Our university robotics lab runs lunar surface trials on an outdoor field of sand and rock.
We need a four-wheeled lunar rover, a ground prototype that carries instruments there by remote control.

1. Three rovers a year, assembled and maintained by our own workshop. This is a premium product: capability comes before price, but wearing parts must be replaceable from stock.
2. As transported, standing with its wheels straight, it is at most 1.45 m long, 1.2 m wide and 1.3 m high over everything.
3. It weighs at most 135 kg without payload.
4. It carries a 20 kg instrument on top. Our instruments are up to 180 × 320 × 120 mm high and bolt down with twelve M6 screws, three rows 75 mm apart along the rover and four 100 mm apart across it.
5. It climbs a 250 mm step, crosses a 300 mm trench and drives up a 20 degree slope, all with the payload.
6. It drives at 5 cm/s or more on level ground and turns on the spot.
7. It runs for 4 hours at an average of 120 W. The system voltage is 24 V, to suit our instruments and bench supplies.
8. It gathers at least 45 W from full sun while working.
9. The operator's cameras look out from at least 0.9 m above ground and can pan and tilt.
10. When parked, it holds a directional 2.4 GHz link to a station anywhere from level to overhead.
11. The field is dry, with fine abrasive dust. Joints and electronics must survive it.
12. People walk beside it. It needs a stop button, and it must neither roll away nor drop its body when stopped or when the battery fails.
13. The battery can be changed in the field with the instrument still bolted on.

The designer's answer:

**A step higher than the axle**

The step decides most of this rover. A wheel meets the edge of a 250 mm step below its axle only if its radius exceeds 250 mm. Four wheels over half a metre across would swallow the length and the mass. I take 310 mm wheels, so the step's face is a wall to them, and the rover has to lift its wheels.

With wheels at four corners, the centre of mass lies near both diagonals, and lifting any wheel leaves it on the edge of the remaining triangle. I set the wheels in a rhombus instead: one in front, one at each side, one behind. To lift an end wheel I first shift the side wheels fore or aft under the body. So every wheel hangs on a powered swing arm, 265 mm long at the ends and 290 mm at the sides.

Four wheels on a rigid frame would stand on three over rough ground. I split the rover into two carriages on one cross pivot with 20 degrees of free swing each way. The front carriage has the front and side wheels; the rear one has the body and the rear wheel. A clutch locks the pivot before an end wheel lifts.

**What a wheel can ask of its arm**

I allow 120 kg for the rover, so 140 kg with payload, or 1,373 N. My list of pieces adds up to about 104 kg, to be confirmed on the scale, but I check at the allowance. In the worst three-wheel stance I estimate 0.65 of the weight on one wheel: 890 N.

A side arm at the end of its swing leans 63 degrees. Its lever is 290 × sin 63° = 258 mm, so it needs 230 N m before its wheel pulls. The size 17 strain wave set that suits the wheels peaks at 54 N m. Size 25 at 160:1 gives 87 N m rated and 229 repeated peak, and I limit the drive to 220. That is short. At full mass even 58 degrees from upright takes 219 N m, so the controller's limit has to be worked out with the wheel's pull. At 124 kg all up the need is 204 N m, which leaves 16 / 0.287 = 56 N of pull at full swing. A 60 W motor with a 43:1 head drives the set, and the arm turns at 0.8 rpm.

The wheel stands 144 mm outboard of the arm's bearing. With a side force of 0.4 at the ground, 435 mm below, the bearing sees 0.89 × 144 + 0.36 × 435 = 285 N m. Over a 64.3 mm roller circle, and with the wheel's direct load, that is about 10 kN, against 20.9 kN for a 50 × 80 × 13 crossed roller bearing. One actuator serves all four arms.

The side arm is 7075 plate, 20 mm thick and 26 mm wide at its slimmest. There the offset load and the side force give about 262 N m on 1,733 mm³, or 151 MPa, against a yield near 500.

**The pivot and its lock**

The pivot shaft is a 30 mm tube of 42CrMo4 with an 8 mm wall. A loaded side wheel bends it at its outer bearing with about 349 N m; on 2,525 mm³ that is 138 MPa.

With the rear wheel lifted, the side wheels stand 290 mm behind the pivot and the centre of mass at least 100 mm ahead of them. On level ground the lock then holds about 1,373 N × 0.19 m = 261 N m, and I allow 330 on a step. A bought toothed clutch of 500 N m does it. It holds only while powered and draws 47 W, so it has to give way to one that closes by spring. Its own hold-up supply has 25.6 V × 1.1 Ah = 28 Wh. With the arm brakes closed and 10 W on the 5 V rail, that lasts 28 / 57 = 0.49 h, so I promise 25 minutes of lock with a buzzer after the battery fails.

**Driving and turning**

Skidding round would drag both end wheels sideways through the sand, so the end wheels steer, half a turn each way, about an axis down the leg. The wheel's middle is 117.5 mm from that axis. With the leg swung level I estimate 560 N on an end wheel, hence 66 N m. The gearmotor peaks at 60. Its brake would hold 94, but through the same gears, so at full mass a loaded leg must stay well below level. Yet on a 250 mm step the front leg lands 2 degrees short of level, unless the carriage first lifts it: that lift or a stronger gear has to be worked out.

Each wheel has its 40 W motor and gearing inside the drum, away from stones, at 1,800:1 in all. On 20 degrees a wheel needs 1,373 × sin 20° / 4 × 0.155 = 18 N m before soil resistance; the gear is rated at 24. The tread is a thin crowned drum with 30 welded grousers.

**A floor that carries, a hull that covers**

A welded tub would pull the pivot's bearings out of line as it cooled. I make the floor a 15 mm plate of 5052 and stand pivot blocks, clutch brackets and rear beam on it with screws and, at the pivot, dowels. The hull is welded separately, drops over the floor with a 4 mm gap closed by foam, and takes eight M8 screws from below. Weldments are 5052, 6061 and 6063; 7075 stays in bolted pieces because it does not weld soundly.

At three a year no mould or die pays. Plates are laser cut and milled, round pieces turned, drum halves spun. Only the hood over the front beam's slot is printed, in PA12.

**Sun, instrument and antenna share one roof**

Fifteen 3 W panels of 145 × 138 mm would give 45 W and need 0.300 m². The body's plan is 0.342 m², and the instrument takes 0.058 of it. A fixed solar roof fails even before mast and antenna. Two folding wings carry nine panels each. Their plates are windowed: a solid 4 mm plate with its panels would ask about 8 N m at the hinge, and the two gearmotors give 6.8. The windowed wing asks 4.6.

The mast pans and tilts a two-camera head. A 235 mm dish turns in elevation only, and the rover itself turns to aim it. The post folds forward under the shut wings.

**Cables and build order**

Ten cables from the legs end in keyed plugs under the floor, with loops for the arms' swing. Under the belly the lowest loops hang about 286 mm above ground. Twelve servo drives on a CAN bus stand in two rows beside the battery.

I build wheels and arm actuators first, then thread the carriage on its shaft and dowel it to the floor. Legs, wheels and electronics follow, then the hull, wings, battery and covers. The roof has two covers: the instrument stays on the front one, while the rear one lifts off with the antenna and frees the battery.

**Check against the brief**

The model that follows lacks five things, and all hold up its release: a pivot clutch that closes by spring, arm brakes sure to close when the battery fails, seals on the upper drives, steering fit for the step, and a worked-out way to lift the side wheels.

- Volume and stock parts: partly met. Gears, motors, bearings and seals are catalogue types, though the motors' shafts are ordered with flats and the solar panels made to size. Missed for the treads: the grousers are welded on, so a worn wheel needs a new drum from the workshop. Finished drums and flatted motors must therefore lie in the workshop's stock. Not costed.
- Size: met. 1,293 mm long, about 1,043 wide with the wings shut, 1,164 high at the whip antenna.
- Mass: met at the 120 kg allowance; to be weighed.
- Payload: met. The pattern is in a 12 mm hatch, under a room of 210 × 360 × 135 mm.
- Step: missed until the side wheels' lift and the steering's load are worked out, then to be tested. The front arm lifts its wheel 279 mm and the rear one 300, but a side arm alone lifts only 148. The rest must come from tilting the carriage and raising the body. Lifting a side wheel can tip the rover over the line between its end wheels, so one of these must first steer half round, 2 × 117.5 = 235 mm toward the lifted side; the margin has to be worked out.
- Trench: not shown. A wheel sinks 155 − √(155² − 150²) = 116 mm into it, so the side wheels must be carried across by the lift still missing for the step; then to be tested, crossed crouched with the end legs swung out.
- Slope: met for torque on firm ground; grip and soft soil to be tested.
- Speed: met, 58 mm/s. Turning on the spot: the steering range allows it; to be tested on sand.
- Running time: met by calculation, 768 Wh / 120 W = 6.4 h. The system is 24 V, with a bench socket.
- Sun: not shown, even with the sun high. The panels are rated at 54 W in all, so heat, charger and shadows may take 9 W; their sum has to be worked out, and stronger panels fitted if it is more. Lying level they give 45 W until the sun stands 33 degrees from overhead, before these losses. With a lower sun abeam, the far wing must rise to face it: 27 + 27 × cos 48° = 45 W. That leaves nothing for losses or for the upright dish's shadow on the inner panels, so it must be measured with the dish up. Does the lab need that from a sun lower still?
- Cameras: met, lenses at 1,027 mm with the head level and about 970 looking fully down.
- Link: to be tested. The dish turns from level ahead over the top to level past the rear, since near level ahead the mast stands in its beam; a stop 35 degrees sooner would lose the low stations. Its lead then needs about 185 mm from the dish round the drive to the post, and a bow beside the post gives it 200.
- Dust: PTFE-faced lip seals on wheels, arms, steering and pivot, foam round the body. The wing, mast and antenna drives have no added seals and must get them. Life to be tested.
- Stopping: met at the stop button, which opens the contactor. The wheel and arm brakes then close by spring: a wheel's holds 0.02 × 1,800 = 36 N m against 18 on the slope, an arm's 0.1 × 43 × 160 = 688 against 230. For a failed battery it is missed. The hold-up supply still feeds the contactor's coil and, through its auxiliary contact, the arm brakes, so the coil must drop out with the battery; and even then the pivot stays locked for 25 minutes only. After that the pivot is free to rock to its stops, so all four wheels must be on the ground by then. The clutch must become one that closes by spring and opens by power, for the same 500 N m; its size and its draw while driving have to be worked out.
- Battery change: to be tested. It takes eight cover screws, three antenna leads and two hold-down bars. The dish's lead unplugs at a coupling in the deck's rear corner, because its socket at the computer lies about 160 mm in under the instrument's cover.

design.py (build123d, millimetres) builds the pieces and their assembly, and ends with product, the parts list, where each made piece names the folder of its shop programs. Its other words: bodies: what moves as one, the first standing still; joins: how the copies of a body hold; joints: a tree, each at 0 in the pose drawn; stops: copies that meet at the end of a range; couples: gears, screws, belts and cables; rolls: how it runs on the floor; cables: drawn only; order: each copy with the way it comes from, and how far; show: about six seconds of the product at work; along: threaded on before the wire is fixed; carries: the load of its use; yearly: how many are made in a year; spec: the ratings, loads, sizes and flows of such a product; drives: what moves each axis; tools: tool points with their payload; tolerances: datums, sizes and fits that matter, by piece. Part 1 of 5:

FILE: design.py
"""Four-wheel rhombus lunar rover: two carriages on a lockable pivot, four swing arms, two steered legs, solar wings, mast and dish."""
from collections import defaultdict
from math import asin, cos, degrees, radians, sin, tan

from build123d import *


# Wheels; z runs along the axle from the inner cover outward
WHEEL_R, WHEEL_W = 155, 165
FACE_R, CROWN_R, DRUM_T, DRUM_EDGE_R, DRUM_MOUTH_D = 142, 149, 1.5, 3, 190
COVER_D, COVER_T, COVER_PCD, COVER_SCREWS = 278, 1, 214, 6
GROUSERS, GROUSER_T, TEETH, TOOTH_PITCH, TOOTH_H, TOOTH_TOP = 30, 3, 15, 10, 3, 4
DISC_T, HUB_PCD, HUB_D, CLINCH_HOLE = 4, 88, 72, 4.2
DISC_Z = (WHEEL_W - DISC_T) / 2
CROWN_RUN = WHEEL_W / 2 - COVER_T - DRUM_EDGE_R
CROWN_ARC = (CROWN_RUN ** 2 + (CROWN_R - FACE_R) ** 2) / (2 * (CROWN_R - FACE_R))

# Wheel drive, in the wheel's coordinates
SPIGOT_PLAY, LEAD_IN, SEAL_SQUEEZE = 0.03, 0.5, 0.25
NIP, SHIM_T = 0.2, 0.2  # a bearing's seat is so much shorter than its rings, so that the screws clamp the rings; a friction shim lies under each flexspline
WHEEL_BEARING, WHEEL_BEARING_Z = (50, 65, 7), (18, 87)
WHEEL_MOTOR_Z, WHEEL_MOTOR_PCD, WHEEL_SPLINE_Z, WHEEL_OUTPUT_Z = 106, 26, 116.6, 144.5
AXLE_FLANGE_D, AXLE_PCD, AXLE_CABLE_R, AXLE_CABLE_HOLE, CABLE_GROOVE, SLEEVE_Z = 54, 42, 14.5, 6.5, (40, 7), 16
CUP_FLANGE_Z = DISC_Z + DISC_T + 6
# Strain wave cup sets: outside, width, bolt circle, pitch diameter, cup length, boss, bore, boss circle, boss screws, boss hole, boss thickness, hub, hub height, the spline's screws
WAVE_17 = dict(od=60, w=6.5, pcd=54, pd=43.2, cup=21.4, boss=27.2, bore=11, boss_pcd=19, n=6, hole=3.4, boss_t=3.6, hub=18.8, hub_h=4.6, screw=3)
WAVE_25 = dict(od=85, w=10, pcd=75, pd=63.5, cup=21.8, boss=40, bore=20, boss_pcd=30, n=8, hole=5.5, boss_t=5.2, hub=21, hub_h=5.2, screw=4)
SPLINE_SCREWS, WAVE_SHAFT_D, WAVE_SHAFT_FLAT, CLAMP_T = 12, 8, 3.5, 2
WHEEL_RATIO, ARM_RATIO = 100, 160

# Arm actuator; z runs from the arm's seat toward the motor
ARM_HEAD_D, CAP_L, ARM_MOTOR_D, ARM_MOTOR_L = 82, 38, 36, 128
BARREL_D, RETAINER_D, EYE_D, CAP_D = 90, 94, 86, 84  # a tenth fuller than the arm's head, to take a size 25 gear and its bearing
LINK_T, RETAINER_Z, EYE_Z, EYE_BORE = 15, 1, 78, 50
HOUSING_Z = RETAINER_Z + LINK_T
ARM_BEARING, ARM_BEARING_Z, ARM_SEAL, ARM_ROOM_D, ARM_SHOULDER_D = (50, 80, 13), 13, (50, 58, 5), 68, 56
ARM_RING, ARM_NUT, ARM_CLAMP_T = (62, 8), (60, 6), 3  # encoder ring and lock nut: outside and width
ARM_OUTPUT_Z, ARM_SPLINE_Z, ARM_MOTOR_Z, ARM_MOTOR_PCD, ARM_ENCODER_Z = 40.2, 62, 83, 28, 32
ARM_PCD, ARM_PILOT_D, ARM_SCREW_Z, EYE_SCREW_Z, RETAINER_SCREWS = 36, 20, -12, 88, dict(pcd=86, count=12, start=15, under=True)
ARM_DOWEL, ARM_DOWEL_IN, ARM_DOWEL_SEAT, ARM_DOWEL_HOLE = (5, 16), 7, 4.98, 5.03  # two, between the six screws
STOP_R, STOP_PIN_D, STOP_PIN_L, STOP_PIN_SEAT, GROOVE_W, GROOVE_DEPTH = 35, 6, 12, 5.98, 7, 4
READ_GAP, READ_HEAD_L, SHORT_HEAD_L, READ_COLLAR, SPOT_FACE_D = 0.5, 12.5, 7.5, (10, 5), 13  # a read head's collar seats on a spot face and so sets its gap
END_SWING, END_MIDDLE, SIDE_SWING = 68, 30, 63  # half of the travel, and how far out its middle leans
END_IN = 47  # the controller stops the front wheel here, short of the clutch guard

# End legs; the steering axis runs down the leg from the arm's axis
LEG_L, FRONT_LEAN, REAR_LEAN, FRONT_SEAT_Y, REAR_SEAT_Y, REAR_X = 265, 12, 7, -64, 38, 430
FRONT_STEER = 8
HEAD_BLOCK, HEAD_DEPTH, LEG_FLANGE_T, LEG_D, TUBE_END, KNUCKLE, KNUCKLE_TOP, WHEEL_OFFSET = 58, 61, 6, 56, 196, 30, 210, 35
LEG_AXIS_Z = HEAD_BLOCK / 2 - LEG_FLANGE_T - HEAD_DEPTH
LEG_COVER_T, LEG_COVER_HOLE, GROMMET_D = 1.5, 23.5, 7
CLIP_D, CLIP_W, CLIP_BAND, CLIP_BEND, CLIP_HOLE, CLIP_REACH, CLIP_END = 5, 10, 1.2, 1, 4.4, 10.5, 15.5  # P-clips of the wheel cables
STEER_RING_D, PIVOT_RING_D = 38, 38  # encoder rings
STEER_BEARING, STEER_BEARING_Z, STEER_SEAL = (25, 42, 9), (157, 187), (28, 42, 5)
STEER_MOTOR_Z, STEER_WALL, STEER_MOTOR_PCD, STEER_PILOT_D, STEER_HOUSING_D, STEER_RIM, STEER_SCREW_Z = 130, 6, 40, 32, 49, 8, 176
SPINDLE_TOP, TANG_W, TANG_POCKET, TANG_DEPTH, STEER_NUT_Z, STEER_ENCODER_Z, LEG_BORE, TUBE_SOCKET = 134, 10, (10.1, 17, 3.5), 14, 142, 149, 52.4, 3

# Side arms and carriages
SIDE_ARM_L, SIDE_LEAN, SIDE_ARM_T, SIDE_ARM_W, SIDE_SEAT_Y, SIDE_WHEEL_Y, CLIP_X = 290, 15, 20, 26, 274, 355, 110
SIDE_EYE_R = 24
# Axles: journal, its length, neck, its length, key (DIN 6885) with its depth in the shaft and the keyway's reach, end screw, its length, its thread's depth, cap
END_AXLE = dict(name="End axle", d=18, journal=KNUCKLE, neck_d=22, neck=WHEEL_OFFSET - KNUCKLE / 2, key=(6, 6, 25), key_depth=3.5, keyway=11.8, screw=6, screw_l=20, thread=17, cap=(26, 5))
SIDE_AXLE = dict(name="Side axle", d=28, journal=SIDE_ARM_T, neck_d=33, neck=SIDE_WHEEL_Y - SIDE_SEAT_Y, key=(8, 7, 18), key_depth=4, keyway=17.3, screw=10, screw_l=25, thread=21, cap=(36, 6.5))
PIVOT_X, LINK_L, LINK_H, FRONT_BEAM_L, BEAM_T, BEAM_H, BEAM_DROP = -190, 145, 44, 276, 20, 42, 9
PIVOT_Z = WHEEL_R + SIDE_ARM_L * cos(radians(SIDE_LEAN))
FRONT_Z, REAR_Z = (WHEEL_R + LEG_L * cos(radians(lean)) for lean in (FRONT_LEAN, REAR_LEAN))
FRONT_Z += (WHEEL_OFFSET + WHEEL_W / 2 + TOOTH_PITCH) * sin(radians(FRONT_STEER)) * sin(radians(FRONT_LEAN))
BEAM_SLOPE = degrees(asin((PIVOT_Z - FRONT_Z) / FRONT_BEAM_L))
FRONT_X = PIVOT_X - FRONT_BEAM_L * cos(radians(BEAM_SLOPE))
FRONT_BEAM_Y, REAR_BEAM_Y = FRONT_SEAT_Y + EYE_Z + BEAM_T / 2, REAR_SEAT_Y - EYE_Z - BEAM_T / 2
PIVOT_D, PIVOT_WALL, PIVOT_HALF, PIVOT_BEARING, PIVOT_SWING = 30, 8, SIDE_SEAT_Y + EYE_Z + LINK_T, (30, 47, 9), 20
PIVOT_KEY_DEPTH, PIVOT_KEYWAY_TO = 4, 18.3  # DIN 6885, 8 x 7
BLOCK_W, BLOCK_T, BLOCK_TOP, BLOCK_SCREW_X, BLOCK_BORE_DEPTH, BLOCK_ENCODER, BLOCK_Y = 70, 30, 34, 27, 12, 23, 228
BEAM_BOSS_R = 28
BEAM_TAIL, STOP_REACH, BUFFER_D, BUFFER_PIN, REAR_BEAM_L, REAR_BEAM_SCREWS = 85, 65, 18, (12, 60), 180, (95, 130, 165)
BRACKET_YS, BRACKET_T, BRACKET_SCREWS, BUFFER_PIN_SEAT = (FRONT_BEAM_Y - 22, FRONT_BEAM_Y + 30), 12, (-104, -86, 86, 104), 11.97  # one on each side of the beam
CLUTCH_D, CLUTCH_PCD, CLUTCH_FIELD_L, CLUTCH_L, CLUTCH_Y = 134, 84, 48, 83, BRACKET_YS[0] - BRACKET_T
CLUTCH_SPIGOT, CLUTCH_HUB_Z, PIVOT_SEAL = 4, 3, (35, 47, 5)  # the field's spigot and a sealed bearing share the first bracket's bore; a dust seal closes the second's
BEARING_FLOAT = 0.5  # that bearing centres the clutch's halves on each other; its outer ring floats before the spigot
CLUTCH_BEARING_Y = CLUTCH_Y + CLUTCH_SPIGOT + BEARING_FLOAT
PAD_DEPTH, PAD_MARGIN, FOOT_DOWEL, FOOT_DOWEL_IN, BLOCK_DOWEL_X, BRACKET_DOWEL_X = 0.5, 5, (6, 20), 7.5, 15, 73  # blocks and brackets stand dowelled on milled pads
GUARD, GUARD_ROOM, GUARD_SCREWS, GUARD_GRIP, GUARD_Y = (156, 95, 27), (112, 89, 24), (141, 70), 10, CLUTCH_Y - CLUTCH_L / 2 - 2
SHAFT_SPACER, PIVOT_RING_L, BEARING_Y = (35, 2), 15, BLOCK_Y - BLOCK_BORE_DEPTH
# Where each key lies, its length, whether its ends are square, and its sides of the shaft: beam and links have two
PIVOT_KEYS = [(FRONT_BEAM_Y, BEAM_T, True, (1, -1)), (CLUTCH_Y - (CLUTCH_L + CLUTCH_HUB_Z) / 2, 70, False, (1,)), *[(s * (PIVOT_HALF + SIDE_SEAT_Y + RETAINER_Z) / 2, 90, True, (1, -1)) for s in (-1, 1)]]

# Body
BODY_X, BODY_Y, CORNER, BELLY_Z, SEAM_Z, RIM_Z, RIM_T, LEDGE, MITRE = 368, 245, 96, 390, 585, 723, 15, 3, 22.5
WALL, RIM_SKIN, FLOOR_T, DECK_T = 10, 3, 15, 10  # the lower walls are plate, the upper ones box section
FLOOR_Z, DECK_Z = BELLY_Z + FLOOR_T, SEAM_Z - DECK_T
FOOT_LOW = FLOOR_Z - PAD_DEPTH - PIVOT_Z
FLOOR_GAP, BEAM_GAP, FOAM_T, FOAM_W = 4, 4.5, 6, 10  # the welded hull clears the floor and the rear beam by these gaps, and foam strip closes them
BLOCK_SEAL = (48, 54)  # the room inside the foam on a pivot block, round the wall's notch
HULL_FOOT, HULL_FOOT_SCREW, HULL_FEET_X = (40, 28, 20), 16, (-40, 160)  # one on each corner wall and two on each side wall
FRONT_SLOT_TOP, SLOT_PLAY, RIVET_NUT = 515, 4, (6, 10.5)
HOOD_T, HOOD_PLAY, HOOD_END, HOOD_LOW_TOP, HOOD_LUG_T = 2.5, 0.2, -78, 503, 4
PANEL_Z, PANEL, PANEL_WINDOW, PANEL_SCREWS = 533, (150, 60, 2), (120, 46), (136, 44)
PANEL_PARTS = {"stop": (40, 22), "switch": (-5, 12), "socket": (-40, 16)}  # place across the panel and thread
DRIVE, DRIVES = (45, 74, 24), [(-100 + 58 * k, y) for y in (-148, 148) for k in range(6)]
BATTERY, BATTERY_X, BAR_X, BAR_Y, BAR_T, BAR_Z, PAD = (200, 160, 142), 55, (-13, 103), 90, 4, FLOOR_Z + 144, (20, 150, 3)  # the pads are squeezed by a third
OPENING, COVER_LAP, COVER_SCREW_IN, COVER_JOINT_X, REBATE = (-288, 326, 195, 432), 15, 9, -60, (4, 2)  # the deck's opening: front, rear, side, and x + y at its cut corners
HATCH_T, SERVICE_T, COVER_SEAL_T = 12, 6, 3
PAYLOAD_X, PAYLOAD_GRID, PAYLOAD_SOCKET = -180, (75, 100, 3, 4), (-326, 60)  # twelve M6 under a room of 210 x 360 x 135, clear of the folding dish and the shut wings
UNITS = {"Computer": ((80, 74, 40), (-250, 125)), "Tilt sensor": ((30, 30, 14), (-85, -50)), "Contactor": ((40, 40, 55), (238, -100)),
         "Solar charger": ((60, 44, 28), (292, -98)), "Fuse block": ((44, 68, 34), (193, -35)), "Hold-up supply": ((96, 32, 80), (274, -11))}  # size and place
EAR, EAR_T = 9, 3
BOARD, BOARD_AT, BOARD_HOLES, BOARD_LIFT = (120, 80, 1.6), (262, 59), (55, 70, 3, 2), 10
BOARD_PLUGS = {"supply": (-41, -32), "contactor": (-16, -32), "computer": (28, -32), "front arm": (-42, 32), "rear arm": (-28, 32), "left arm": (-14, 32), "right arm": (14, 32), "clutch": (36, 32)}
SOCKET_D, PLUG_Z, PLUG_REACH = 16, 26, 32
SOCKETS = {"front wheel": (-332, -85, 225), "front steering": (-304, -102, 225), "front arm": (-280, -128, 225), "rear wheel": (278, 160, 45), "rear steering": (312, 132, 45), "rear arm": (275, -165, -45),
           "left wheel": (-85, -88, -60), "left arm": (-135, -190, -160), "right wheel": (-85, 88, 60), "right arm": (-135, 190, 160)}  # place in the floor, and the way that the plug's lead points
DECK_GLAND_D, DECK_GLANDS, ANTENNA_GLAND = 20, {"mast": (-326, -60), "left wing": (-326, -118), "right wing": (-326, 118)}, (275, 40)
COUPLING_AT, COUPLING_THREAD, COUPLING_TOP, COUPLING_DROP, COUPLING_HOLE = (296, -176), (6.35, 0.706), 12, 22, 6.5  # the dish's lead unplugs here, beside the service cover

# Wings
HINGE_Y, HINGE_Z, HINGE_STEP, HINGE_X, HINGE_T, HINGE_MOTOR = 243, 738, 16, 210, 10, (22, 100)
WING_L, WING_ROOT, WING_TIP, WING_T, WING_UNDER = 544, 15, 469, 4, -9
CELL, CELL_PITCH, CELL_FIRST, CELL_LEDGE = (145, 138, 2.5), (178, 143), 106, 10
CELL_LINK_DROP = 3.5  # the links between the cells arch clear of the windows' edges
CELL_PAD, WING_LEAD_FORK = 35, 44  # a panel's solder pads from its middle; where the two cores leave the sheath of the wing's lead
LEVER_X, LEVER_T, LEVER_H, LEVER_SCREWS, HINGE_PCD, HINGE_SCREW_Z = 223, 15, 8.5, (21, 32), 17, (714, 714 - HINGE_STEP)
HEEL_L, HEEL_PAD, WING_SQUARE = 48, 10, 6
LEVER_SQUARE = WING_SQUARE + 0.1  # slides on the gearmotor's square shaft; the set screw takes up the play
REST_X, REST_Y, REST_POST_L, REST_D, BUMPER_AT = 260, 212, 150, 15, 35  # shut, the near wing lies on two posts and the far one on two bumpers on the near one's back
REST_H, BUMPER_H = HINGE_Z - WING_UNDER - WING_T - SEAM_Z - REST_POST_L, HINGE_STEP - WING_T

# Mast and antenna
SERVO_D, SERVO_L, SERVO_REAR_PCD, SERVO_OUT_PCD = 40, 42, 28, 16
MAST_X, MAST_D, MAST_WALL, MAST_TOP, TILT_Z, HEAD_Z, FOOT_T, PLUG_T = -325, 40, 2, 938, 971, 1010, 4, 5
HEAD, HEAD_FRONT, HEAD_WALL, HEAD_FLOOR, LENS_Y, LENS_D = (130, 76, 32), -32, 5, 4, 16, 14
LID_T, VISOR, LID_TAIL, LID_SCREWS, LID_PITCH, WHIP_X, WHIP_STUD = 2, 10, 14, 5, 26, 105, 8
ANTENNA_X, FOLD_Z, POST_L, POST_T, ELEVATION, DISH_D, DISH_DEPTH, DISH_FLAT_D, DISH_T = 220, 712, 155, 6, 35, 235, 28, 44, 1.5
# A short-backfire aerial for 2.45 GHz: the pan is two wavelengths wide, with a dipole a quarter wave and a small reflector half a wave before it; it has no focus
FEED_L, FEED_DISC_D, DIPOLE_L, FEED_STUD, FEED_HOLE = 58, 48, 56, (6, 12), 6.2
FOOT_PCD, SERVO_Y, FOOT_L, MAST_JOURNAL_D = 20, 19, 56, 39.96  # the journal is f7, for a wrapped bush to ISO 3547
COLLAR_Z, COLLAR_T, COLLAR_BORE, COLLAR_FOOT, COLLAR_SCREW_Y = 668, 12, 44, 10, 35
# Angle brackets: thickness, bend radius, width, height of the axis, length of the foot, middle of the foot, the foot's bolt circle, the upright's bolt circle
YOKE = dict(t=4, r=5, w=40, h=TILT_Z - MAST_TOP, foot=38, middle=SERVO_Y, foot_pcd=FOOT_PCD, pcd=SERVO_REAR_PCD)
NECK = dict(t=4, r=5, w=30, h=HEAD_Z - TILT_Z, foot=40, middle=SERVO_L - SERVO_Y, foot_pcd=FOOT_PCD, pcd=SERVO_OUT_PCD)
PEDESTAL = dict(t=6, r=9, w=50, h=FOLD_Z - SEAM_Z - SERVICE_T, foot=60, middle=36, foot_pcd=34, pcd=SERVO_REAR_PCD)
DISH_BRACKET = dict(t=4, r=5, w=34, h=58, foot=42, middle=SERVO_L - SERVO_Y, foot_pcd=24, pcd=SERVO_OUT_PCD)
PEDESTAL_Y = SERVO_Y + POST_T + SERVO_L

PITCH = {2: 0.4, 2.5: 0.45, 3: 0.5, 4: 0.7, 5: 0.8, 6: 1, 8: 1.25, 10: 1.5}
CLEAR = {2: 2.4, 2.5: 2.9, 3: 3.4, 4: 4.5, 5: 5.5, 6: 6.6, 8: 9, 10: 11}
CAP_HEAD = {2: (3.8, 1.5), 2.5: (4.5, 2), 3: (5.5, 2.5), 4: (7, 3), 5: (8.5, 4), 6: (10, 5), 8: (13, 6), 10: (16, 8)}  # ISO 4762: head and key
UP, DOWN = (Align.CENTER, Align.CENTER, Align.MIN), (Align.CENTER, Align.CENTER, Align.MAX)
FLIP = Rot(180, 0, 0)


# ---------------------------------------------------------------- sketches and features

def stepped(outside, inside=(), edge=0.5):
    """Half section (r, z) of a turned piece from its steps (d, from, to), with every outer corner broken."""
    corners = [(d / 2, z) for d, *ends in outside for z in ends]
    corners += [(d / 2, z) for d, *ends in inside for z in ends][::-1] or [(0, corners[-1][1]), (0, corners[0][1])]
    points = []
    for before, corner, after in zip(corners[-1:] + corners, corners, corners[1:] + corners[:1]):
        a, b = Vector(before) - Vector(corner), Vector(after) - Vector(corner)
        size = min(edge, round(0.3 * min(a.length, b.length), 1))
        if corner[0] and b.cross(a).Z > 0.9 * a.length * b.length and size >= 0.2:
            points += [tuple(Vector(corner) + way.normalized() * size)[:2] for way in (a, b)]
        else:
            points.append(corner)
    return points


def half_section(points):
    with BuildSketch(Plane.XZ) as sketch:
        Polygon(*points, align=None)
    return sketch.sketch


def circle_of(pcd, count, z, start=0, under=False):
    """Places on a bolt circle at height z, looking up, or down if they are worked from underneath."""
    return [Pos(pcd / 2 * cos(a), pcd / 2 * sin(a), z) * (FLIP if under else Pos()) for a in (radians(start + 360 * k / count) for k in range(count))]


def facing(origin, z, x=None):
    return Plane(origin, x_dir=x, z_dir=z).location


def holes(places, d, depth):
    with Locations(*places):
        Cylinder(d / 2, depth, align=DOWN, mode=Mode.SUBTRACT)


def blind_holes(places, d, depth, drill_d, drill_depth):
    holes(places, d, depth)
    holes(places, drill_d, drill_depth)
    with Locations(*[place * Pos(0, 0, -drill_depth) * FLIP for place in places]):
        Cone(drill_d / 2, 0, drill_d / 2 * tan(radians(20)), align=UP, mode=Mode.SUBTRACT)


def tapped(places, d, depth):
    """Blind metric threads, each with its tap drill two pitches deeper."""
    blind_holes(places, d, depth, d - PITCH[d], depth + 2 * PITCH[d])


def dowel_holes(places, d, depth):
    """Blind and reamed, with room for the reamer's lead."""
    blind_holes(places, d, depth, round(d - 0.2, 1), depth + 1)


def read_head_hole(place, depth):
    """M8 x 1 under a spot face at place."""
    holes([place * Pos(0, 0, 4)], SPOT_FACE_D, 4)
    holes([place], 8, depth)


def lead_in(place, d):
    with Locations(place):
        Cone(d / 2 - LEAD_IN, d / 2 + LEAD_IN, 2 * LEAD_IN, align=DOWN, mode=Mode.SUBTRACT)


def seat(place, d, depth, through=False):
    """A fitting bore with a lead-in at each open end."""
    holes([place], d, depth)
    for mouth in [place, place * Pos(0, 0, -depth) * FLIP][:1 + through]:
        lead_in(mouth, d)


def keyed_bore(x, z, d, depth, key_w, key_to, *angles):
    """A bore down from z with a keyway at each angle from x."""
    seat(Pos(x, 0, z), d, depth, through=True)
    with Locations(*[Pos(x, 0, z) * Rot(0, 0, angle) * Pos(key_to / 2, 0) for angle in angles]):
        Box(key_to, key_w, depth, align=DOWN, mode=Mode.SUBTRACT)


def female(places, d, depth, pitch=None):
    return [{"male": False, "d": d, "pitch": pitch or PITCH[d], "from": tuple(p.position), "to": tuple((p * Pos(0, 0, -depth)).position)} for p in places]


def male(d, pitch, start, end):
    return [{"male": True, "d": d, "pitch": pitch, "from": (0, 0, start), "to": (0, 0, end)}]


# ---------------------------------------------------------------- wheel

def crown(z, lift=0):
    """Radius of the tread, raised by lift, at z from the wheel's middle."""
    return CROWN_R - CROWN_ARC + ((CROWN_ARC + lift) ** 2 - z * z) ** 0.5


def make_drum_half():
    with BuildPart() as drum:  # the crowned drum is two spun halves, welded at its middle
        with BuildSketch(Plane.XZ) as section:
            for inset, mode in ((0, Mode.ADD), (DRUM_T, Mode.SUBTRACT)):
                low, middle = COVER_T + inset, WHEEL_W / 2
                with BuildLine():
                    side = ThreePointArc(*[(crown(middle - z, -inset), z) for z in (low, middle / 2, middle)])
                    Polyline(side @ 1, (DRUM_MOUTH_D / 2, middle), (DRUM_MOUTH_D / 2, low), side @ 0)
                make_face(mode=mode)
                corner = section.vertices().filter_by_position(Axis.Y, low - 0.01, low + 0.01).sort_by(Axis.X)[-1]
                fillet(corner, DRUM_EDGE_R + DRUM_T - inset)
        revolve(axis=Axis.Z)
        holes(circle_of(COVER_PCD, COVER_SCREWS, COVER_T + DRUM_T), CLINCH_HOLE, DRUM_T)
    return drum.part


def make_wheel_disc():
    with BuildPart() as disc:
        with BuildSketch():
            Circle(CROWN_R - DRUM_T - 0.1)
            Circle(HUB_D / 2 + 0.15, mode=Mode.SUBTRACT)
            with PolarLocations(HUB_PCD / 2, 6):
                Circle(CLEAR[5] / 2, mode=Mode.SUBTRACT)
            with PolarLocations(97, 6, 30):
                Circle(28, mode=Mode.SUBTRACT)
        extrude(amount=DISC_T)
    return disc.part


def make_grouser():
    """x is the radius, y runs across the tread."""
    rise, half = WHEEL_R - CROWN_R, TEETH * TOOTH_PITCH / 2
    edge = []
    for k in range(TEETH):
        y = (k + 0.5) * TOOTH_PITCH - half
        edge += [(crown(y - TOOTH_PITCH / 2, rise - TOOTH_H), y - TOOTH_PITCH / 2), (crown(y, rise), y - TOOTH_TOP / 2), (crown(y, rise), y + TOOTH_TOP / 2)]
    with BuildPart() as grouser:
        with BuildSketch():
            with BuildLine():
                Polyline((crown(half), -half), *edge, (crown(half, rise - TOOTH_H), half), (crown(half), half))
                ThreePointArc((crown(half), half), (CROWN_R, 0), (crown(half), -half))
            make_face()
        extrude(amount=GROUSER_T)
    return grouser.part


def wheel_cover(mouth):
    with BuildPart() as cover:
        with BuildSketch():
            Circle(COVER_D / 2)
            with PolarLocations(COVER_PCD / 2, COVER_SCREWS):
                Circle(CLEAR[3] / 2, mode=Mode.SUBTRACT)
            if mouth:
                Circle(mouth / 2, mode=Mode.SUBTRACT)
        extrude(amount=COVER_T)
    return cover.part


def make_outer_wheel_cover():
    return wheel_cover(0)


def make_inner_wheel_cover():
    return wheel_cover(AXLE_FLANGE_D + 2)


# ---------------------------------------------------------------- wheel drive

SLEEVE = stepped([(WHEEL_BEARING[0], SLEEVE_Z + NIP, 94), (54, 94, 104), (64, 104, 119)],
                 [(34, SLEEVE_Z + NIP, WHEEL_MOTOR_Z), (20, WHEEL_MOTOR_Z, WHEEL_MOTOR_Z + 4), (46, WHEEL_MOTOR_Z + 4, WHEEL_SPLINE_Z), (WAVE_17["od"], WHEEL_SPLINE_Z, 119)])
HUB_SEAT_D = WHEEL_BEARING[1] - 0.04  # N7: the outer rings turn, so they are the tight ones
HUB = stepped([(70, 10, DISC_Z - 10), (100, DISC_Z - 10, DISC_Z), (HUB_D - SPIGOT_PLAY, DISC_Z, 96)],
              [(HUB_SEAT_D, 10, WHEEL_BEARING_Z[0] + WHEEL_BEARING[2]), (61, WHEEL_BEARING_Z[0] + WHEEL_BEARING[2], WHEEL_BEARING_Z[1]), (HUB_SEAT_D, WHEEL_BEARING_Z[1], 96)])
DRIVE_CUP = stepped([(100, DISC_Z + DISC_T, CUP_FLANGE_Z), (77, CUP_FLANGE_Z, 100), (70, 100, WHEEL_OUTPUT_Z + 7)],
                    [(HUB_D, DISC_Z + DISC_T, 97), (66, 97, WHEEL_OUTPUT_Z + SHIM_T), (WAVE_17["bore"], WHEEL_OUTPUT_Z + SHIM_T, WHEEL_OUTPUT_Z + 7)])
WHEEL_SPACER_L = WHEEL_BEARING_Z[1] - WHEEL_BEARING_Z[0] - WHEEL_BEARING[2]
WHEEL_SPACER = stepped([(54, 0, WHEEL_SPACER_L)], [(50.2, 0, WHEEL_SPACER_L)], 0.3)
WHEEL_CLAMP = stepped([(WAVE_17["boss"], -CLAMP_T, 0), (WAVE_17["bore"] - SPIGOT_PLAY, 0, 9)], edge=0.3)


def axle_cap_section(sizes):
    """Countersunk for an ISO 10642 screw."""
    (d, t), hole, sink = sizes["cap"], CLEAR[sizes["screw"]] / 2, round(1.12 * sizes["screw"] + 0.03, 2)
    return stepped([(d, 0, t)])[:-2] + [(sink, t), (hole, t - sink + hole), (hole, 0.3), (hole + 0.3, 0)]


def axle_section(sizes):
    neck, end = -sizes["neck"], -sizes["neck"] - sizes["journal"]
    points = stepped([(sizes["d"] - 0.02, end + 0.3, neck), (sizes["neck_d"], neck, -2), (AXLE_FLANGE_D, -2, WHEEL_BEARING_Z[0])])
    recess = (WHEEL_BEARING[0] + SPIGOT_PLAY) / 2
    return points[:-2] + [(recess + 0.3, WHEEL_BEARING_Z[0]), (recess, WHEEL_BEARING_Z[0] - 0.3), (recess, SLEEVE_Z), (0, SLEEVE_Z), points[-1]]


def axle_key_place(sizes):
    return facing((sizes["key_depth"] - sizes["d"] / 2, 0, -sizes["neck"] - sizes["journal"] / 2), (-1, 0, 0), (0, 0, 1))


CABLE_GROOVE_PLACE = facing((0, CABLE_GROOVE[1] / 2 - AXLE_CABLE_R, (CABLE_GROOVE[1] - CABLE_GROOVE[0]) / 2 - 2), (0, -1, 0), (0, 0, 1))


def axle(sizes):
    with BuildPart() as shaft:
        revolve(half_section(axle_section(sizes)), axis=Axis.Z)
        holes(circle_of(AXLE_PCD, 6, -2, under=True), CLEAR[4], 20)
        holes(circle_of(AXLE_PCD, 6, -2, under=True), 7.5, 5)
        holes([Pos(0, -AXLE_CABLE_R, SLEEVE_Z)], AXLE_CABLE_HOLE, SLEEVE_Z + 2)
        tapped([Pos(0, 0, -sizes["neck"] - sizes["journal"] + 0.3) * FLIP], sizes["screw"], sizes["thread"])
        with BuildSketch(axle_key_place(sizes)):
            SlotOverall(sizes["key"][2], sizes["key"][0])
        extrude(amount=sizes["key_depth"], mode=Mode.SUBTRACT)
        if sizes is SIDE_AXLE:  # the motor's cable leaves along the thick neck
            with BuildSketch(CABLE_GROOVE_PLACE):
                SlotOverall(*CABLE_GROOVE)
            extrude(amount=AXLE_FLANGE_D / 2, mode=Mode.SUBTRACT)
    return shaft.part


def make_end_axle():
    return axle(END_AXLE)


def make_side_axle():
    return axle(SIDE_AXLE)


def make_end_axle_cap():
    return plain_ring(axle_cap_section(END_AXLE))


def make_side_axle_cap():
    return plain_ring(axle_cap_section(SIDE_AXLE))


def make_drive_sleeve():
    with BuildPart() as sleeve:
        revolve(half_section(SLEEVE), axis=Axis.Z)
        tapped(circle_of(AXLE_PCD, 6, SLEEVE_Z + NIP, under=True), 4, 8.5)
        holes(circle_of(WHEEL_MOTOR_PCD, 4, WHEEL_MOTOR_Z + 4, 45), CLEAR[3], 4)
        tapped(circle_of(WAVE_17["pcd"], SPLINE_SCREWS, WHEEL_SPLINE_Z), 3, 6.5)
    return sleeve.part


def make_wheel_hub():
    with BuildPart() as hub:
        revolve(half_section(HUB), axis=Axis.Z)
        holes(circle_of(HUB_PCD, 6, DISC_Z), 5, 10)
    return hub.part


def make_drive_cup():
    with BuildPart() as cup:
        revolve(half_section(DRIVE_CUP), axis=Axis.Z)
        holes(circle_of(HUB_PCD, 6, CUP_FLANGE_Z), CLEAR[5], 6)
        holes(circle_of(WAVE_17["boss_pcd"], WAVE_17["n"], WHEEL_OUTPUT_Z + 7), 3, 7)
    return cup.part


def plain_ring(section):
    with BuildPart() as ring:
        revolve(half_section(section), axis=Axis.Z)
    return ring.part


def make_wheel_bearing_spacer():
    return plain_ring(WHEEL_SPACER)


def make_wheel_flexspline_clamp():
    with BuildPart() as clamp:
        revolve(half_section(WHEEL_CLAMP), axis=Axis.Z)
        holes(circle_of(WAVE_17["boss_pcd"], WAVE_17["n"], 0), CLEAR[3], CLAMP_T)
    return clamp.part


# ---------------------------------------------------------------- arm actuator

ARM_BEARING_TOP, SPLINE_TOP = ARM_BEARING_Z + ARM_BEARING[2], ARM_SPLINE_Z + WAVE_25["w"]
ARM_SHAFT_END, ARM_NUT_Z = ARM_OUTPUT_Z - SHIM_T, ARM_BEARING_TOP + ARM_RING[1]
ARM_HOUSING = stepped([(RETAINER_D, HOUSING_Z + NIP, 25), (BARREL_D, 25, SPLINE_TOP + 2.3)],
                      [(ARM_BEARING[1], HOUSING_Z + NIP, ARM_BEARING_TOP), (ARM_ROOM_D, ARM_BEARING_TOP, ARM_SPLINE_Z), (WAVE_25["od"], ARM_SPLINE_Z, SPLINE_TOP + 2.3)])
RETAINER = stepped([(RETAINER_D, RETAINER_Z, HOUSING_Z)], [(ARM_SEAL[1], RETAINER_Z, ARM_BEARING_Z - 1), (ARM_ROOM_D, ARM_BEARING_Z - 1, ARM_BEARING_Z), (ARM_BEARING[1], ARM_BEARING_Z, HOUSING_Z)])
ARM_SHAFT = stepped([(ARM_PILOT_D - SPIGOT_PLAY, -3, 0), (ARM_SEAL[0], 0, ARM_BEARING_Z - 3), (ARM_SHOULDER_D, ARM_BEARING_Z - 3, ARM_BEARING_Z), (ARM_BEARING[0], ARM_BEARING_Z, ARM_SHAFT_END),
                     (WAVE_25["bore"] - SPIGOT_PLAY, ARM_SHAFT_END, ARM_OUTPUT_Z + 3)])
ADAPTOR = stepped([(WAVE_25["od"] - SPIGOT_PLAY, SPLINE_TOP, SPLINE_TOP + 2.5), (BARREL_D, SPLINE_TOP + 2.5, EYE_Z), (EYE_BORE - SPIGOT_PLAY, EYE_Z, EYE_Z + 12)],
                  [(66, SPLINE_TOP, SPLINE_TOP + 1), (38, SPLINE_TOP + 1, ARM_MOTOR_Z - 5), (22, ARM_MOTOR_Z - 5, ARM_MOTOR_Z), (ARM_MOTOR_D + 1, ARM_MOTOR_Z, EYE_Z + 12)])
MOTOR_CAP = stepped([(CAP_D, 0, CAP_L)], [(CAP_D - 4, 0, CAP_L - 3), (ARM_MOTOR_D + 0.5, CAP_L - 3, CAP_L)], 1)
CAP_SCREWS = dict(pcd=62, count=3, start=15)
ARM_READ_HEAD = facing((0, ARM_RING[0] / 2 + READ_GAP + READ_HEAD_L, ARM_ENCODER_Z), (0, 1, 0))


def make_arm_housing():
    with BuildPart() as housing:
        revolve(half_section(ARM_HOUSING), axis=Axis.Z)
        tapped(circle_of(z=HOUSING_Z + NIP, **RETAINER_SCREWS), 3, 7)
        tapped(circle_of(WAVE_25["pcd"], SPLINE_SCREWS, ARM_SPLINE_Z), 4, 10.5)
        read_head_hole(ARM_READ_HEAD, READ_HEAD_L)
    return housing.part


def retainer_holes():
    holes(circle_of(z=RETAINER_Z, **RETAINER_SCREWS), CLEAR[3], LINK_T)
    holes(circle_of(z=RETAINER_Z, **RETAINER_SCREWS), 6, 5)
    dowel_holes(circle_of(2 * STOP_R, 2, RETAINER_Z, 90, under=True), STOP_PIN_SEAT, STOP_PIN_L - GROOVE_DEPTH)


def make_bearing_retainer():
    with BuildPart() as retainer:
        revolve(half_section(RETAINER), axis=Axis.Z)
        retainer_holes()
    return retainer.part


def make_arm_shaft():
    """One piece from the flexspline to the arm; a lock nut on its M50 x 1.5 thread clamps the bearing and the encoder ring."""
    with BuildPart() as shaft:
        revolve(half_section(ARM_SHAFT), axis=Axis.Z)
        tapped(circle_of(ARM_PCD, 6, 0, 30, under=True), 6, 9.5)
        dowel_holes(circle_of(ARM_PCD, 2, 0, under=True), ARM_DOWEL_SEAT, ARM_DOWEL_IN)
        tapped(circle_of(WAVE_25["boss_pcd"], WAVE_25["n"], ARM_SHAFT_END), 5, 13)
    return shaft.part


def make_arm_flexspline_clamp():
    with BuildPart() as clamp:
        with BuildSketch():
            Circle(WAVE_25["boss"] / 2 + 1)
            Circle(9, mode=Mode.SUBTRACT)
            with PolarLocations(WAVE_25["boss_pcd"] / 2, WAVE_25["n"]):
                Circle(CLEAR[5] / 2, mode=Mode.SUBTRACT)
        extrude(amount=ARM_CLAMP_T)
    return clamp.part


def make_motor_adaptor():
    with BuildPart() as adaptor:
        revolve(half_section(ADAPTOR), axis=Axis.Z)
        holes(circle_of(WAVE_25["pcd"], SPLINE_SCREWS, EYE_Z), CLEAR[4], EYE_Z - SPLINE_TOP)
        holes(circle_of(ARM_MOTOR_PCD, 4, ARM_MOTOR_Z, 45), CLEAR[3], 5)
    return adaptor.part


def make_motor_cap():
    with BuildPart() as cap:
        revolve(half_section(MOTOR_CAP), axis=Axis.Z)
        holes(circle_of(z=CAP_L, **CAP_SCREWS), CLEAR[3], 3)
    return cap.part


# ---------------------------------------------------------------- carriages

def eye(t):
    """The seat of an arm actuator in a plate t thick."""
    seat(FLIP, EYE_BORE, t)
    holes(circle_of(WAVE_25["pcd"], SPLINE_SCREWS, t), CLEAR[4], t)
    holes(circle_of(WAVE_25["pcd"], SPLINE_SCREWS, t), 7.5, t - (EYE_SCREW_Z - EYE_Z))
    tapped(circle_of(z=t, **CAP_SCREWS), 3, 8.5)


def link_outline(eye_d):
    with BuildSketch() as outline:
        Circle(eye_d / 2)
        with Locations((LINK_L / 2, 0)):
            SlotCenterToCenter(LINK_L, LINK_H)
        fillet([v for v in outline.vertices() if 20 < v.X < eye_d / 2], 15)
        with Locations((85, 0)):
            SlotOverall(64, 14, mode=Mode.SUBTRACT)
    return outline.sketch


def make_outer_link():
    with BuildPart() as link:
        extrude(link_outline(EYE_D), amount=LINK_T)
        eye(LINK_T)
        keyed_bore(LINK_L, LINK_T, PIVOT_D, LINK_T, 8, PIVOT_KEYWAY_TO, 0, 180)
    return link.part


def make_inner_link():
    """Also the bearing retainer of its actuator."""
    with BuildPart() as link:
        extrude(link_outline(RETAINER_D).moved(Pos(0, 0, RETAINER_Z)), amount=LINK_T)
        seat(Pos(0, 0, RETAINER_Z) * FLIP, ARM_SEAL[1], LINK_T)
        seat(Pos(0, 0, HOUSING_Z), ARM_BEARING[1], HOUSING_Z - ARM_BEARING_Z)
        holes([Pos(0, 0, ARM_BEARING_Z)], ARM_ROOM_D, 1)
        retainer_holes()
        keyed_bore(LINK_L, HOUSING_Z, PIVOT_D, LINK_T, 8, PIVOT_KEYWAY_TO, 0, 180)
    return link.part


def beam_outline(length, bottom, boss=0):
    with BuildSketch() as outline:
        Circle(EYE_D / 2)
        with Locations((0, bottom)):
            Rectangle(length, BEAM_H, align=(Align.MIN, Align.MAX))
        if boss:
            with Locations((boss, 0)):
                Circle(BEAM_BOSS_R)
        fillet([v for v in outline.vertices() if 20 < v.X < length - 1 and min(abs(v.Y - bottom), abs(v.Y - bottom + BEAM_H)) < 0.01], 12)
        fillet(outline.vertices().group_by(Axis.X)[-1], 4)
    return outline.sketch


def make_front_beam():
    """y points down."""
    with BuildPart() as beam:
        extrude(beam_outline(FRONT_BEAM_L + BEAM_TAIL, BEAM_H / 2 + BEAM_DROP, FRONT_BEAM_L), amount=BEAM_T)
        eye(BEAM_T)
        keyed_bore(FRONT_BEAM_L, BEAM_T, PIVOT_D, BEAM_T, 8, PIVOT_KEYWAY_TO, BEAM_SLOPE, BEAM_SLOPE + 180)
    return beam.part


def make_rear_beam():
    with BuildPart() as beam:
        extrude(beam_outline(REAR_BEAM_L, REAR_Z - FLOOR_Z), amount=BEAM_T)
        eye(BEAM_T)
        tapped([facing((x, REAR_Z - FLOOR_Z, BEAM_T / 2), (0, 1, 0)) for x in REAR_BEAM_SCREWS], 8, 17)
    return beam.part


def key_slots(side):
    return [(y, length + 8 * square) for y, length, square, sides in PIVOT_KEYS if side in sides]


def make_pivot_shaft():
    with BuildPart() as shaft:
        with BuildSketch(Plane.XZ):
            Circle(PIVOT_D / 2 - 0.01)
            Circle(PIVOT_D / 2 - PIVOT_WALL, mode=Mode.SUBTRACT)
        extrude(amount=PIVOT_HALF - 0.5, both=True)
        for side in (1, -1):
            with BuildSketch(Plane.YZ.offset(side * (PIVOT_D / 2 - PIVOT_KEY_DEPTH))):
                for y, length in key_slots(side):
                    with Locations((y, 0)):
                        SlotOverall(length, 8)
            extrude(amount=side * PIVOT_KEY_DEPTH, mode=Mode.SUBTRACT)
    return shaft.part


PIVOT_READ_HEAD = facing((0, PIVOT_RING_D / 2 + READ_GAP + READ_HEAD_L, -BLOCK_ENCODER), (0, 1, 0))


def on_foot(xs, z):
    return [facing((x, FOOT_LOW, z), (0, -1, 0)) for x in xs]


def make_pivot_block():
    """z = 0 is the outer face; y points up."""
    with BuildPart() as block:
        with Locations((0, FOOT_LOW, 0)):
            Box(BLOCK_W, BLOCK_TOP - FOOT_LOW, BLOCK_T, align=(Align.CENTER, Align.MIN, Align.MAX))
        holes([Pos()], 41, BLOCK_T)
        seat(Pos(), PIVOT_BEARING[1], BLOCK_BORE_DEPTH)
        tapped(on_foot((-BLOCK_SCREW_X, BLOCK_SCREW_X), -BLOCK_T / 2), 6, 12)
        dowel_holes(on_foot((-BLOCK_DOWEL_X, BLOCK_DOWEL_X), -BLOCK_T / 2), STOP_PIN_SEAT, FOOT_DOWEL_IN)
        read_head_hole(PIVOT_READ_HEAD, READ_HEAD_L + 1)
    return block.part


def stop_places():
    """Where the buffers stand that the beam and its tail meet, from the pivot (x to the rear, y up)."""
    lift = BEAM_H / 2 - BEAM_DROP + BUFFER_D / 2
    return [(Rot(0, 0, BEAM_SLOPE + way * PIVOT_SWING) * Pos(way * STOP_REACH, lift)).position for way in (-1, 1)]


def clutch_screws(z, under=False):
    """Five of the field's six holes; the lowest lies under the bracket's foot."""
    return [place for place in circle_of(CLUTCH_PCD, 6, z, 30, under) if place.position.Y > FLOOR_Z - PIVOT_Z]


BRACKET_HALF, BRACKET_SIDE, BRACKET_TOP = 114, 20, (68, 64)


def bracket_corners(inset=0):
    x, side, (top_x, top) = BRACKET_HALF - inset, FOOT_LOW + BRACKET_SIDE - inset / 2, BRACKET_TOP
    return [(-x, FOOT_LOW), (x, FOOT_LOW), (x, side), (top_x - inset / 2, top - inset), (inset / 2 - top_x, top - inset), (-x, side)]


def make_clutch_bracket():
    """One centres and carries the clutch and the shaft's middle bearing; together the two carry the pins that stop the beam, and close the sides of its hood."""
    with BuildPart() as bracket:
        with BuildSketch() as outline:
            Polygon(*bracket_corners(), align=None)
            fillet(outline.vertices().group_by(Axis.Y)[-1], 10)
            with Locations(*stop_places()):
                Circle(BUFFER_PIN_SEAT / 2, mode=Mode.SUBTRACT)
        extrude(amount=BRACKET_T)
        seat(Pos(0, 0, BRACKET_T), PIVOT_SEAL[1], BRACKET_T, through=True)
        holes(clutch_screws(BRACKET_T), CLEAR[8], BRACKET_T)
        tapped(on_foot(BRACKET_SCREWS, BRACKET_T / 2), 6, 12)
        dowel_holes(on_foot((-BRACKET_DOWEL_X, BRACKET_DOWEL_X), BRACKET_T / 2), STOP_PIN_SEAT, FOOT_DOWEL_IN)
    return bracket.part


LINK_SPACER_L, PIVOT_SPACER_L = EYE_Z - HOUSING_Z, SIDE_SEAT_Y + RETAINER_Z - BLOCK_Y + BLOCK_BORE_DEPTH - PIVOT_BEARING[2]
LINK_SPACER = stepped([(42, 0, LINK_SPACER_L)], [(PIVOT_D + 0.1, 0, LINK_SPACER_L)])
PIVOT_SPACER = stepped([(35, 0, PIVOT_SPACER_L)], [(PIVOT_D + 0.1, 0, PIVOT_SPACER_L)])
PIVOT_CAP = stepped([(PIVOT_D - 2 * PIVOT_WALL - 0.4, -5, 0), (35, 0, 4)], [(8.5, -5, 4)], 1)


def make_link_spacer():
    with BuildPart() as spacer:
        revolve(half_section(LINK_SPACER), axis=Axis.Z)
        Box(2 * PIVOT_KEYWAY_TO, 8, LINK_SPACER_L, align=UP, mode=Mode.SUBTRACT)
    return spacer.part


def make_pivot_spacer():
    return plain_ring(PIVOT_SPACER)


def make_pivot_cap():
    return plain_ring(PIVOT_CAP)


# The tie rod clamps links, inner rings, clutch hub and beam into one stack through these spacers (from y, to y); blocks and brackets are set to it, screwed down, reamed and dowelled
SHAFT_SPACERS = {"Left": (PIVOT_RING_L - BEARING_Y, CLUTCH_Y - CLUTCH_L), "Middle": (CLUTCH_Y - CLUTCH_HUB_Z, CLUTCH_BEARING_Y),
                 "Beam": (CLUTCH_BEARING_Y + PIVOT_BEARING[2], FRONT_BEAM_Y - BEAM_T / 2), "Right": (FRONT_BEAM_Y + BEAM_T / 2 + PIVOT_SPACER_L, BEARING_Y)}


def plain_tube(d, wall, length):
    with BuildPart() as tube:
        with BuildSketch():
            Circle(d / 2)
            Circle(d / 2 - wall, mode=Mode.SUBTRACT)
        extrude(amount=length)
    return tube.part


def spacer_length(name):
    return SHAFT_SPACERS[name][1] - SHAFT_SPACERS[name][0]


def turned_spacer(name):
    return stepped([(SHAFT_SPACER[0], 0, spacer_length(name))], [(PIVOT_D + 0.1, 0, spacer_length(name))])


def make_left_shaft_spacer():
    return plain_tube(*SHAFT_SPACER, spacer_length("Left"))


def make_middle_shaft_spacer():
    return plain_ring(turned_spacer("Middle"))


def make_beam_shaft_spacer():
    return plain_ring(turned_spacer("Beam"))


def make_right_shaft_spacer():
    return plain_tube(*SHAFT_SPACER, spacer_length("Right"))


GUARD_HOLES = GridLocations(*GUARD_SCREWS, 2, 2).locations


def make_clutch_guard():
    """A pan under the floor that keeps stones from the clutch's teeth; z = 0 is its rim."""
    with BuildPart() as guard:
        with BuildSketch():
            RectangleRounded(*GUARD[:2], 6)
        extrude(amount=-GUARD[2])
        with BuildSketch():
            RectangleRounded(*GUARD_ROOM[:2], 6.5)
        extrude(amount=-GUARD_ROOM[2], mode=Mode.SUBTRACT)
        holes(GUARD_HOLES, CLEAR[4], GUARD[2])
        holes([Pos(0, 0, -GUARD[2]) * hole * FLIP for hole in GUARD_HOLES], 8, GUARD[2] - GUARD_GRIP)
    return guard.part


# ---------------------------------------------------------------- arms and legs; x runs down the arm

def stop_groove(swing):
    with BuildSketch() as groove:
        SlotArc(Edge.make_circle(STOP_R, start_angle=180 - swing, end_angle=180 + swing), GROOVE_W)
    return groove.sketch


SIDE_CLIP = Pos(CLIP_X, -CLIP_REACH) * Rot(0, 0, 90)

def make_side_arm():
    with BuildPart() as arm:
        with BuildSketch() as outline:
            Circle(ARM_HEAD_D / 2)
            Polygon((0, -22), (SIDE_ARM_L / 2, -SIDE_ARM_W / 2), (SIDE_ARM_L, -SIDE_ARM_W / 2), (SIDE_ARM_L, SIDE_ARM_W / 2), (SIDE_ARM_L / 2, SIDE_ARM_W / 2), (0, 22), align=None)
            with Locations((SIDE_ARM_L, 0)):
                Circle(SIDE_EYE_R)
            fillet([v for v in outline.vertices() if 20 < v.X < ARM_HEAD_D / 2 or SIDE_ARM_L - SIDE_EYE_R < v.X < SIDE_ARM_L - 5], 15)
        extrude(amount=-SIDE_ARM_T)
        seat(Pos(), ARM_PILOT_D, SIDE_ARM_T)
        holes(circle_of(ARM_PCD, 6, 0, 30), CLEAR[6], SIDE_ARM_T)
        holes(circle_of(ARM_PCD, 6, -SIDE_ARM_T, 30, under=True), 11, SIDE_ARM_T + ARM_SCREW_Z)
        extrude(stop_groove(SIDE_SWING), amount=GROOVE_DEPTH, dir=(0, 0, -1), mode=Mode.SUBTRACT)
        dowel_holes(circle_of(ARM_PCD, 2, 0), ARM_DOWEL_HOLE, ARM_DOWEL[1] - ARM_DOWEL_IN + 0.5)
        keyed_bore(SIDE_ARM_L, 0, SIDE_AXLE["d"], SIDE_ARM_T, SIDE_AXLE["key"][0], SIDE_AXLE["keyway"], 180)
        tapped([SIDE_CLIP * Pos(CLIP_REACH, 0)], 4, 10)  # for the cable's clip
    return arm.part


LEG_FLANGE = stepped([(24, -LEG_FLANGE_T - 3, -LEG_FLANGE_T), (ARM_HEAD_D, -LEG_FLANGE_T, 0)], [(ARM_PILOT_D, -LEG_FLANGE_T - 3, 0)])
TUBE_TOP, STEER_SHOULDER_Z = HEAD_BLOCK / 2 - TUBE_SOCKET, STEER_BEARING_Z[0] + STEER_BEARING[2]
LEG_TUBE = stepped([(LEG_D, TUBE_TOP, TUBE_END)], [(LEG_BORE, TUBE_TOP, STEER_MOTOR_Z), (STEER_PILOT_D, STEER_MOTOR_Z, STEER_MOTOR_Z + STEER_WALL), (STEER_HOUSING_D, STEER_MOTOR_Z + STEER_WALL, TUBE_END)], 0.4)
STEER_HOUSING = stepped([(STEER_HOUSING_D - SPIGOT_PLAY, STEER_BEARING_Z[0], TUBE_END), (LEG_D, TUBE_END, TUBE_END + STEER_RIM)],
                        [(STEER_BEARING[1], STEER_BEARING_Z[0], STEER_SHOULDER_Z), (38, STEER_SHOULDER_Z, STEER_BEARING_Z[1]), (STEER_BEARING[1], STEER_BEARING_Z[1], TUBE_END + STEER_RIM)], 0.4)
STEER_SINK_D, STEER_SCREW_SUNK = 9.8, 0.42  # for ISO 10642 M4, just under the tube's skin
STEER_SCREWS = [facing((x * LEG_D / 2, y * LEG_D / 2, STEER_SCREW_Z), (x, y, 0)) for x, y in ((1, 0), (0, 1), (-1, 0), (0, -1))]
SPINDLE = stepped([(22, SPINDLE_TOP, STEER_NUT_Z - 1), (STEER_BEARING[0], STEER_NUT_Z - 1, TUBE_END), (STEER_SEAL[0], TUBE_END, KNUCKLE_TOP)])
LEG_GROMMETS = [facing((x, -HEAD_BLOCK / 2, LEG_AXIS_Z), (0, -1, 0)) for x in (-14, 4)]  # for the steering motor's cable and its encoder's lead
HEAD_CLIP = facing((20, -HEAD_BLOCK / 2, -LEG_FLANGE_T - 6 - CLIP_REACH), (0, -1, 0), (0, 0, 1))
KNUCKLE_CLIP = facing((CLIP_REACH - 5, KNUCKLE / 2, LEG_L - 27), (0, 1, 0), (-1, 0, 0))
STEER_READ_HEAD = facing((0, STEER_RING_D / 2 + READ_GAP + SHORT_HEAD_L, STEER_ENCODER_Z + 3), (0, 1, 0))
LEG_COVER_SCREWS = [Pos(s * LEG_COVER_HOLE, s * LEG_COVER_HOLE) for s in (-1, 1)]
LEG_COVERS = [facing((0, 0, -LEG_FLANGE_T - HEAD_DEPTH), (0, 0, -1), (1, 0, 0)), facing((-HEAD_BLOCK / 2, 0, LEG_AXIS_Z), (-1, 0, 0), (0, 0, 1))]


def make_leg_flange():
    with BuildPart() as flange:
        revolve(half_section(LEG_FLANGE), axis=Axis.Z)
        holes(circle_of(ARM_PCD, 6, 0, 30), CLEAR[6], LEG_FLANGE_T)
        holes(circle_of(ARM_PCD, 2, 0), ARM_DOWEL_HOLE, LEG_FLANGE_T)
        extrude(stop_groove(END_SWING), amount=GROOVE_DEPTH, dir=(0, 0, -1), mode=Mode.SUBTRACT)
    return flange.part


def make_leg_head():
    with BuildPart() as head:
        with Locations((0, 0, -LEG_FLANGE_T)):
            Box(HEAD_BLOCK, HEAD_BLOCK, HEAD_DEPTH, align=DOWN)
        holes([LEG_COVERS[1]], LEG_BORE, HEAD_BLOCK)
        holes([facing((HEAD_BLOCK / 2, 0, LEG_AXIS_Z), (1, 0, 0))], LEG_D + 0.1, TUBE_SOCKET)
        holes([LEG_COVERS[0]], 48, HEAD_DEPTH + LEG_FLANGE_T + ARM_SCREW_Z)
        seat(Pos(0, 0, -LEG_FLANGE_T), 24.1, 6)
        holes(circle_of(ARM_PCD, 6, -LEG_FLANGE_T, 30), CLEAR[6], 6)
        tapped([cover * hole for cover in LEG_COVERS for hole in LEG_COVER_SCREWS], 3, 5.5)
        holes(circle_of(ARM_PCD, 2, -LEG_FLANGE_T), ARM_DOWEL_HOLE, 6)
        holes(LEG_GROMMETS, GROMMET_D, 9)
        tapped([HEAD_CLIP * Pos(CLIP_REACH, 0)], 4, 10)
    return head.part


def make_leg_head_cover():
    with BuildPart() as cover:
        with BuildSketch():
            RectangleRounded(HEAD_BLOCK, HEAD_BLOCK, 2)
            with Locations(*LEG_COVER_SCREWS):
                Circle(CLEAR[3] / 2, mode=Mode.SUBTRACT)
        extrude(amount=LEG_COVER_T)
    return cover.part


def make_leg_tube():
    """z runs down the steering axis, x toward the wheel."""
    with BuildPart() as tube:
        revolve(half_section(LEG_TUBE), axis=Axis.Z)
        holes(circle_of(STEER_MOTOR_PCD, 4, STEER_MOTOR_Z + STEER_WALL, 45), CLEAR[5], STEER_WALL)
        with Locations(*STEER_SCREWS):
            CounterSinkHole(CLEAR[4] / 2, STEER_SINK_D / 2, 5, 90)
        read_head_hole(STEER_READ_HEAD, SHORT_HEAD_L)
    return tube.part


def make_steering_bearing_housing():
    """The bearings stand back to back on its shoulder; the lock nut sets their preload."""
    with BuildPart() as housing:
        revolve(half_section(STEER_HOUSING), axis=Axis.Z)
        holes(STEER_SCREWS, 4, 10)
    return housing.part


def make_steering_spindle():
    with BuildPart() as spindle:
        revolve(half_section(SPINDLE[:-3] + [(STEER_SEAL[0] / 2, KNUCKLE_TOP), (0, KNUCKLE_TOP), SPINDLE[-1]]), axis=Axis.Z)
        with BuildSketch(Plane.YZ):
            with Locations((0, LEG_L)):
                Circle(KNUCKLE / 2)
                Rectangle(KNUCKLE, LEG_L - KNUCKLE_TOP, align=(Align.CENTER, Align.MAX))
                Rectangle(END_AXLE["key"][0], END_AXLE["keyway"], align=(Align.CENTER, Align.MAX), mode=Mode.SUBTRACT)
        extrude(amount=KNUCKLE / 2, both=True)
        seat(facing((KNUCKLE / 2, 0, LEG_L), (1, 0, 0)), END_AXLE["d"], KNUCKLE)
        tapped([KNUCKLE_CLIP * Pos(CLIP_REACH, 0)], 4, 10)
        with BuildSketch(Plane.XY.offset(SPINDLE_TOP)):
            RectangleRounded(*TANG_POCKET)
        extrude(amount=TANG_DEPTH, mode=Mode.SUBTRACT)
    return spindle.part


# ---------------------------------------------------------------- body

def octagon(inset):
    cut = CORNER - inset * (2 - 2 ** 0.5)
    x, y = BODY_X - inset, BODY_Y - inset
    return [(x, y - cut), (x - cut, y), (cut - x, y), (-x, y - cut), (-x, cut - y), (cut - x, -y), (x - cut, -y), (x, cut - y)]


def wall_sides(inset):
    """Each wall's outer length and place, from the rear corner round by the far side; x along it, y into the body."""
    points = [Vector(p) for p in octagon(inset)]
    return [((b - a).length, facing((a + b) / 2, (0, 0, 1), b - a)) for a, b in zip(points, points[1:] + points[:1])]


LOWER_WALLS, UPPER_WALLS = wall_sides(0), wall_sides(LEDGE)
CORNER_WALLS, RIGHT_WALL, FRONT_WALL, LEFT_WALL, REAR_WALL = (0, 2, 4, 6), 1, 3, 5, 7
LOWER_H, UPPER_H = SEAM_Z - BELLY_Z, RIM_Z - SEAM_Z
BLOCK_NOTCH = (SHAFT_SPACER[0] + 2 * SLOT_PLAY, PIVOT_Z + SHAFT_SPACER[0] / 2 + SLOT_PLAY - BELLY_Z, 20)
NOTCHES = {RIGHT_WALL: (-PIVOT_X, *BLOCK_NOTCH), LEFT_WALL: (PIVOT_X, *BLOCK_NOTCH), FRONT_WALL: (-FRONT_BEAM_Y, BEAM_T + 2 * SLOT_PLAY, FRONT_SLOT_TOP - BELLY_Z, 8),
           REAR_WALL: (REAR_BEAM_Y, BEAM_T + 2 * BEAM_GAP, FLOOR_T + BEAM_H + BEAM_GAP, 6)}  # place, width, height, corner radius
LEG_RELIEF, LEG_RELIEF_DEPTH = (REAR_SEAT_Y - LEG_AXIS_Z, 50, 10, 6), 6  # in the rear wall's lower edge, for the cables of the tucked leg
PANEL_PLACE = facing((0, 0, PANEL_Z - BELLY_Z), (0, -1, 0), (1, 0, 0))
PANEL_HOLES = GridLocations(*PANEL_SCREWS, 2, 2).locations


def wall_plan(length, thickness=WALL):
    back = length / 2 - thickness * tan(radians(MITRE))
    with BuildSketch() as plan:
        Polygon((-length / 2, 0), (length / 2, 0), (back, thickness), (-back, thickness), align=None)
    return plan.sketch


def edge_cut(x, width, height, radius):
    with BuildSketch(Plane.XZ) as notch:
        with Locations((x, -radius)):
            RectangleRounded(width, height + radius, radius, align=(Align.CENTER, Align.MIN))
    return notch.sketch


def notch_outline(side):
    return edge_cut(*NOTCHES[side])
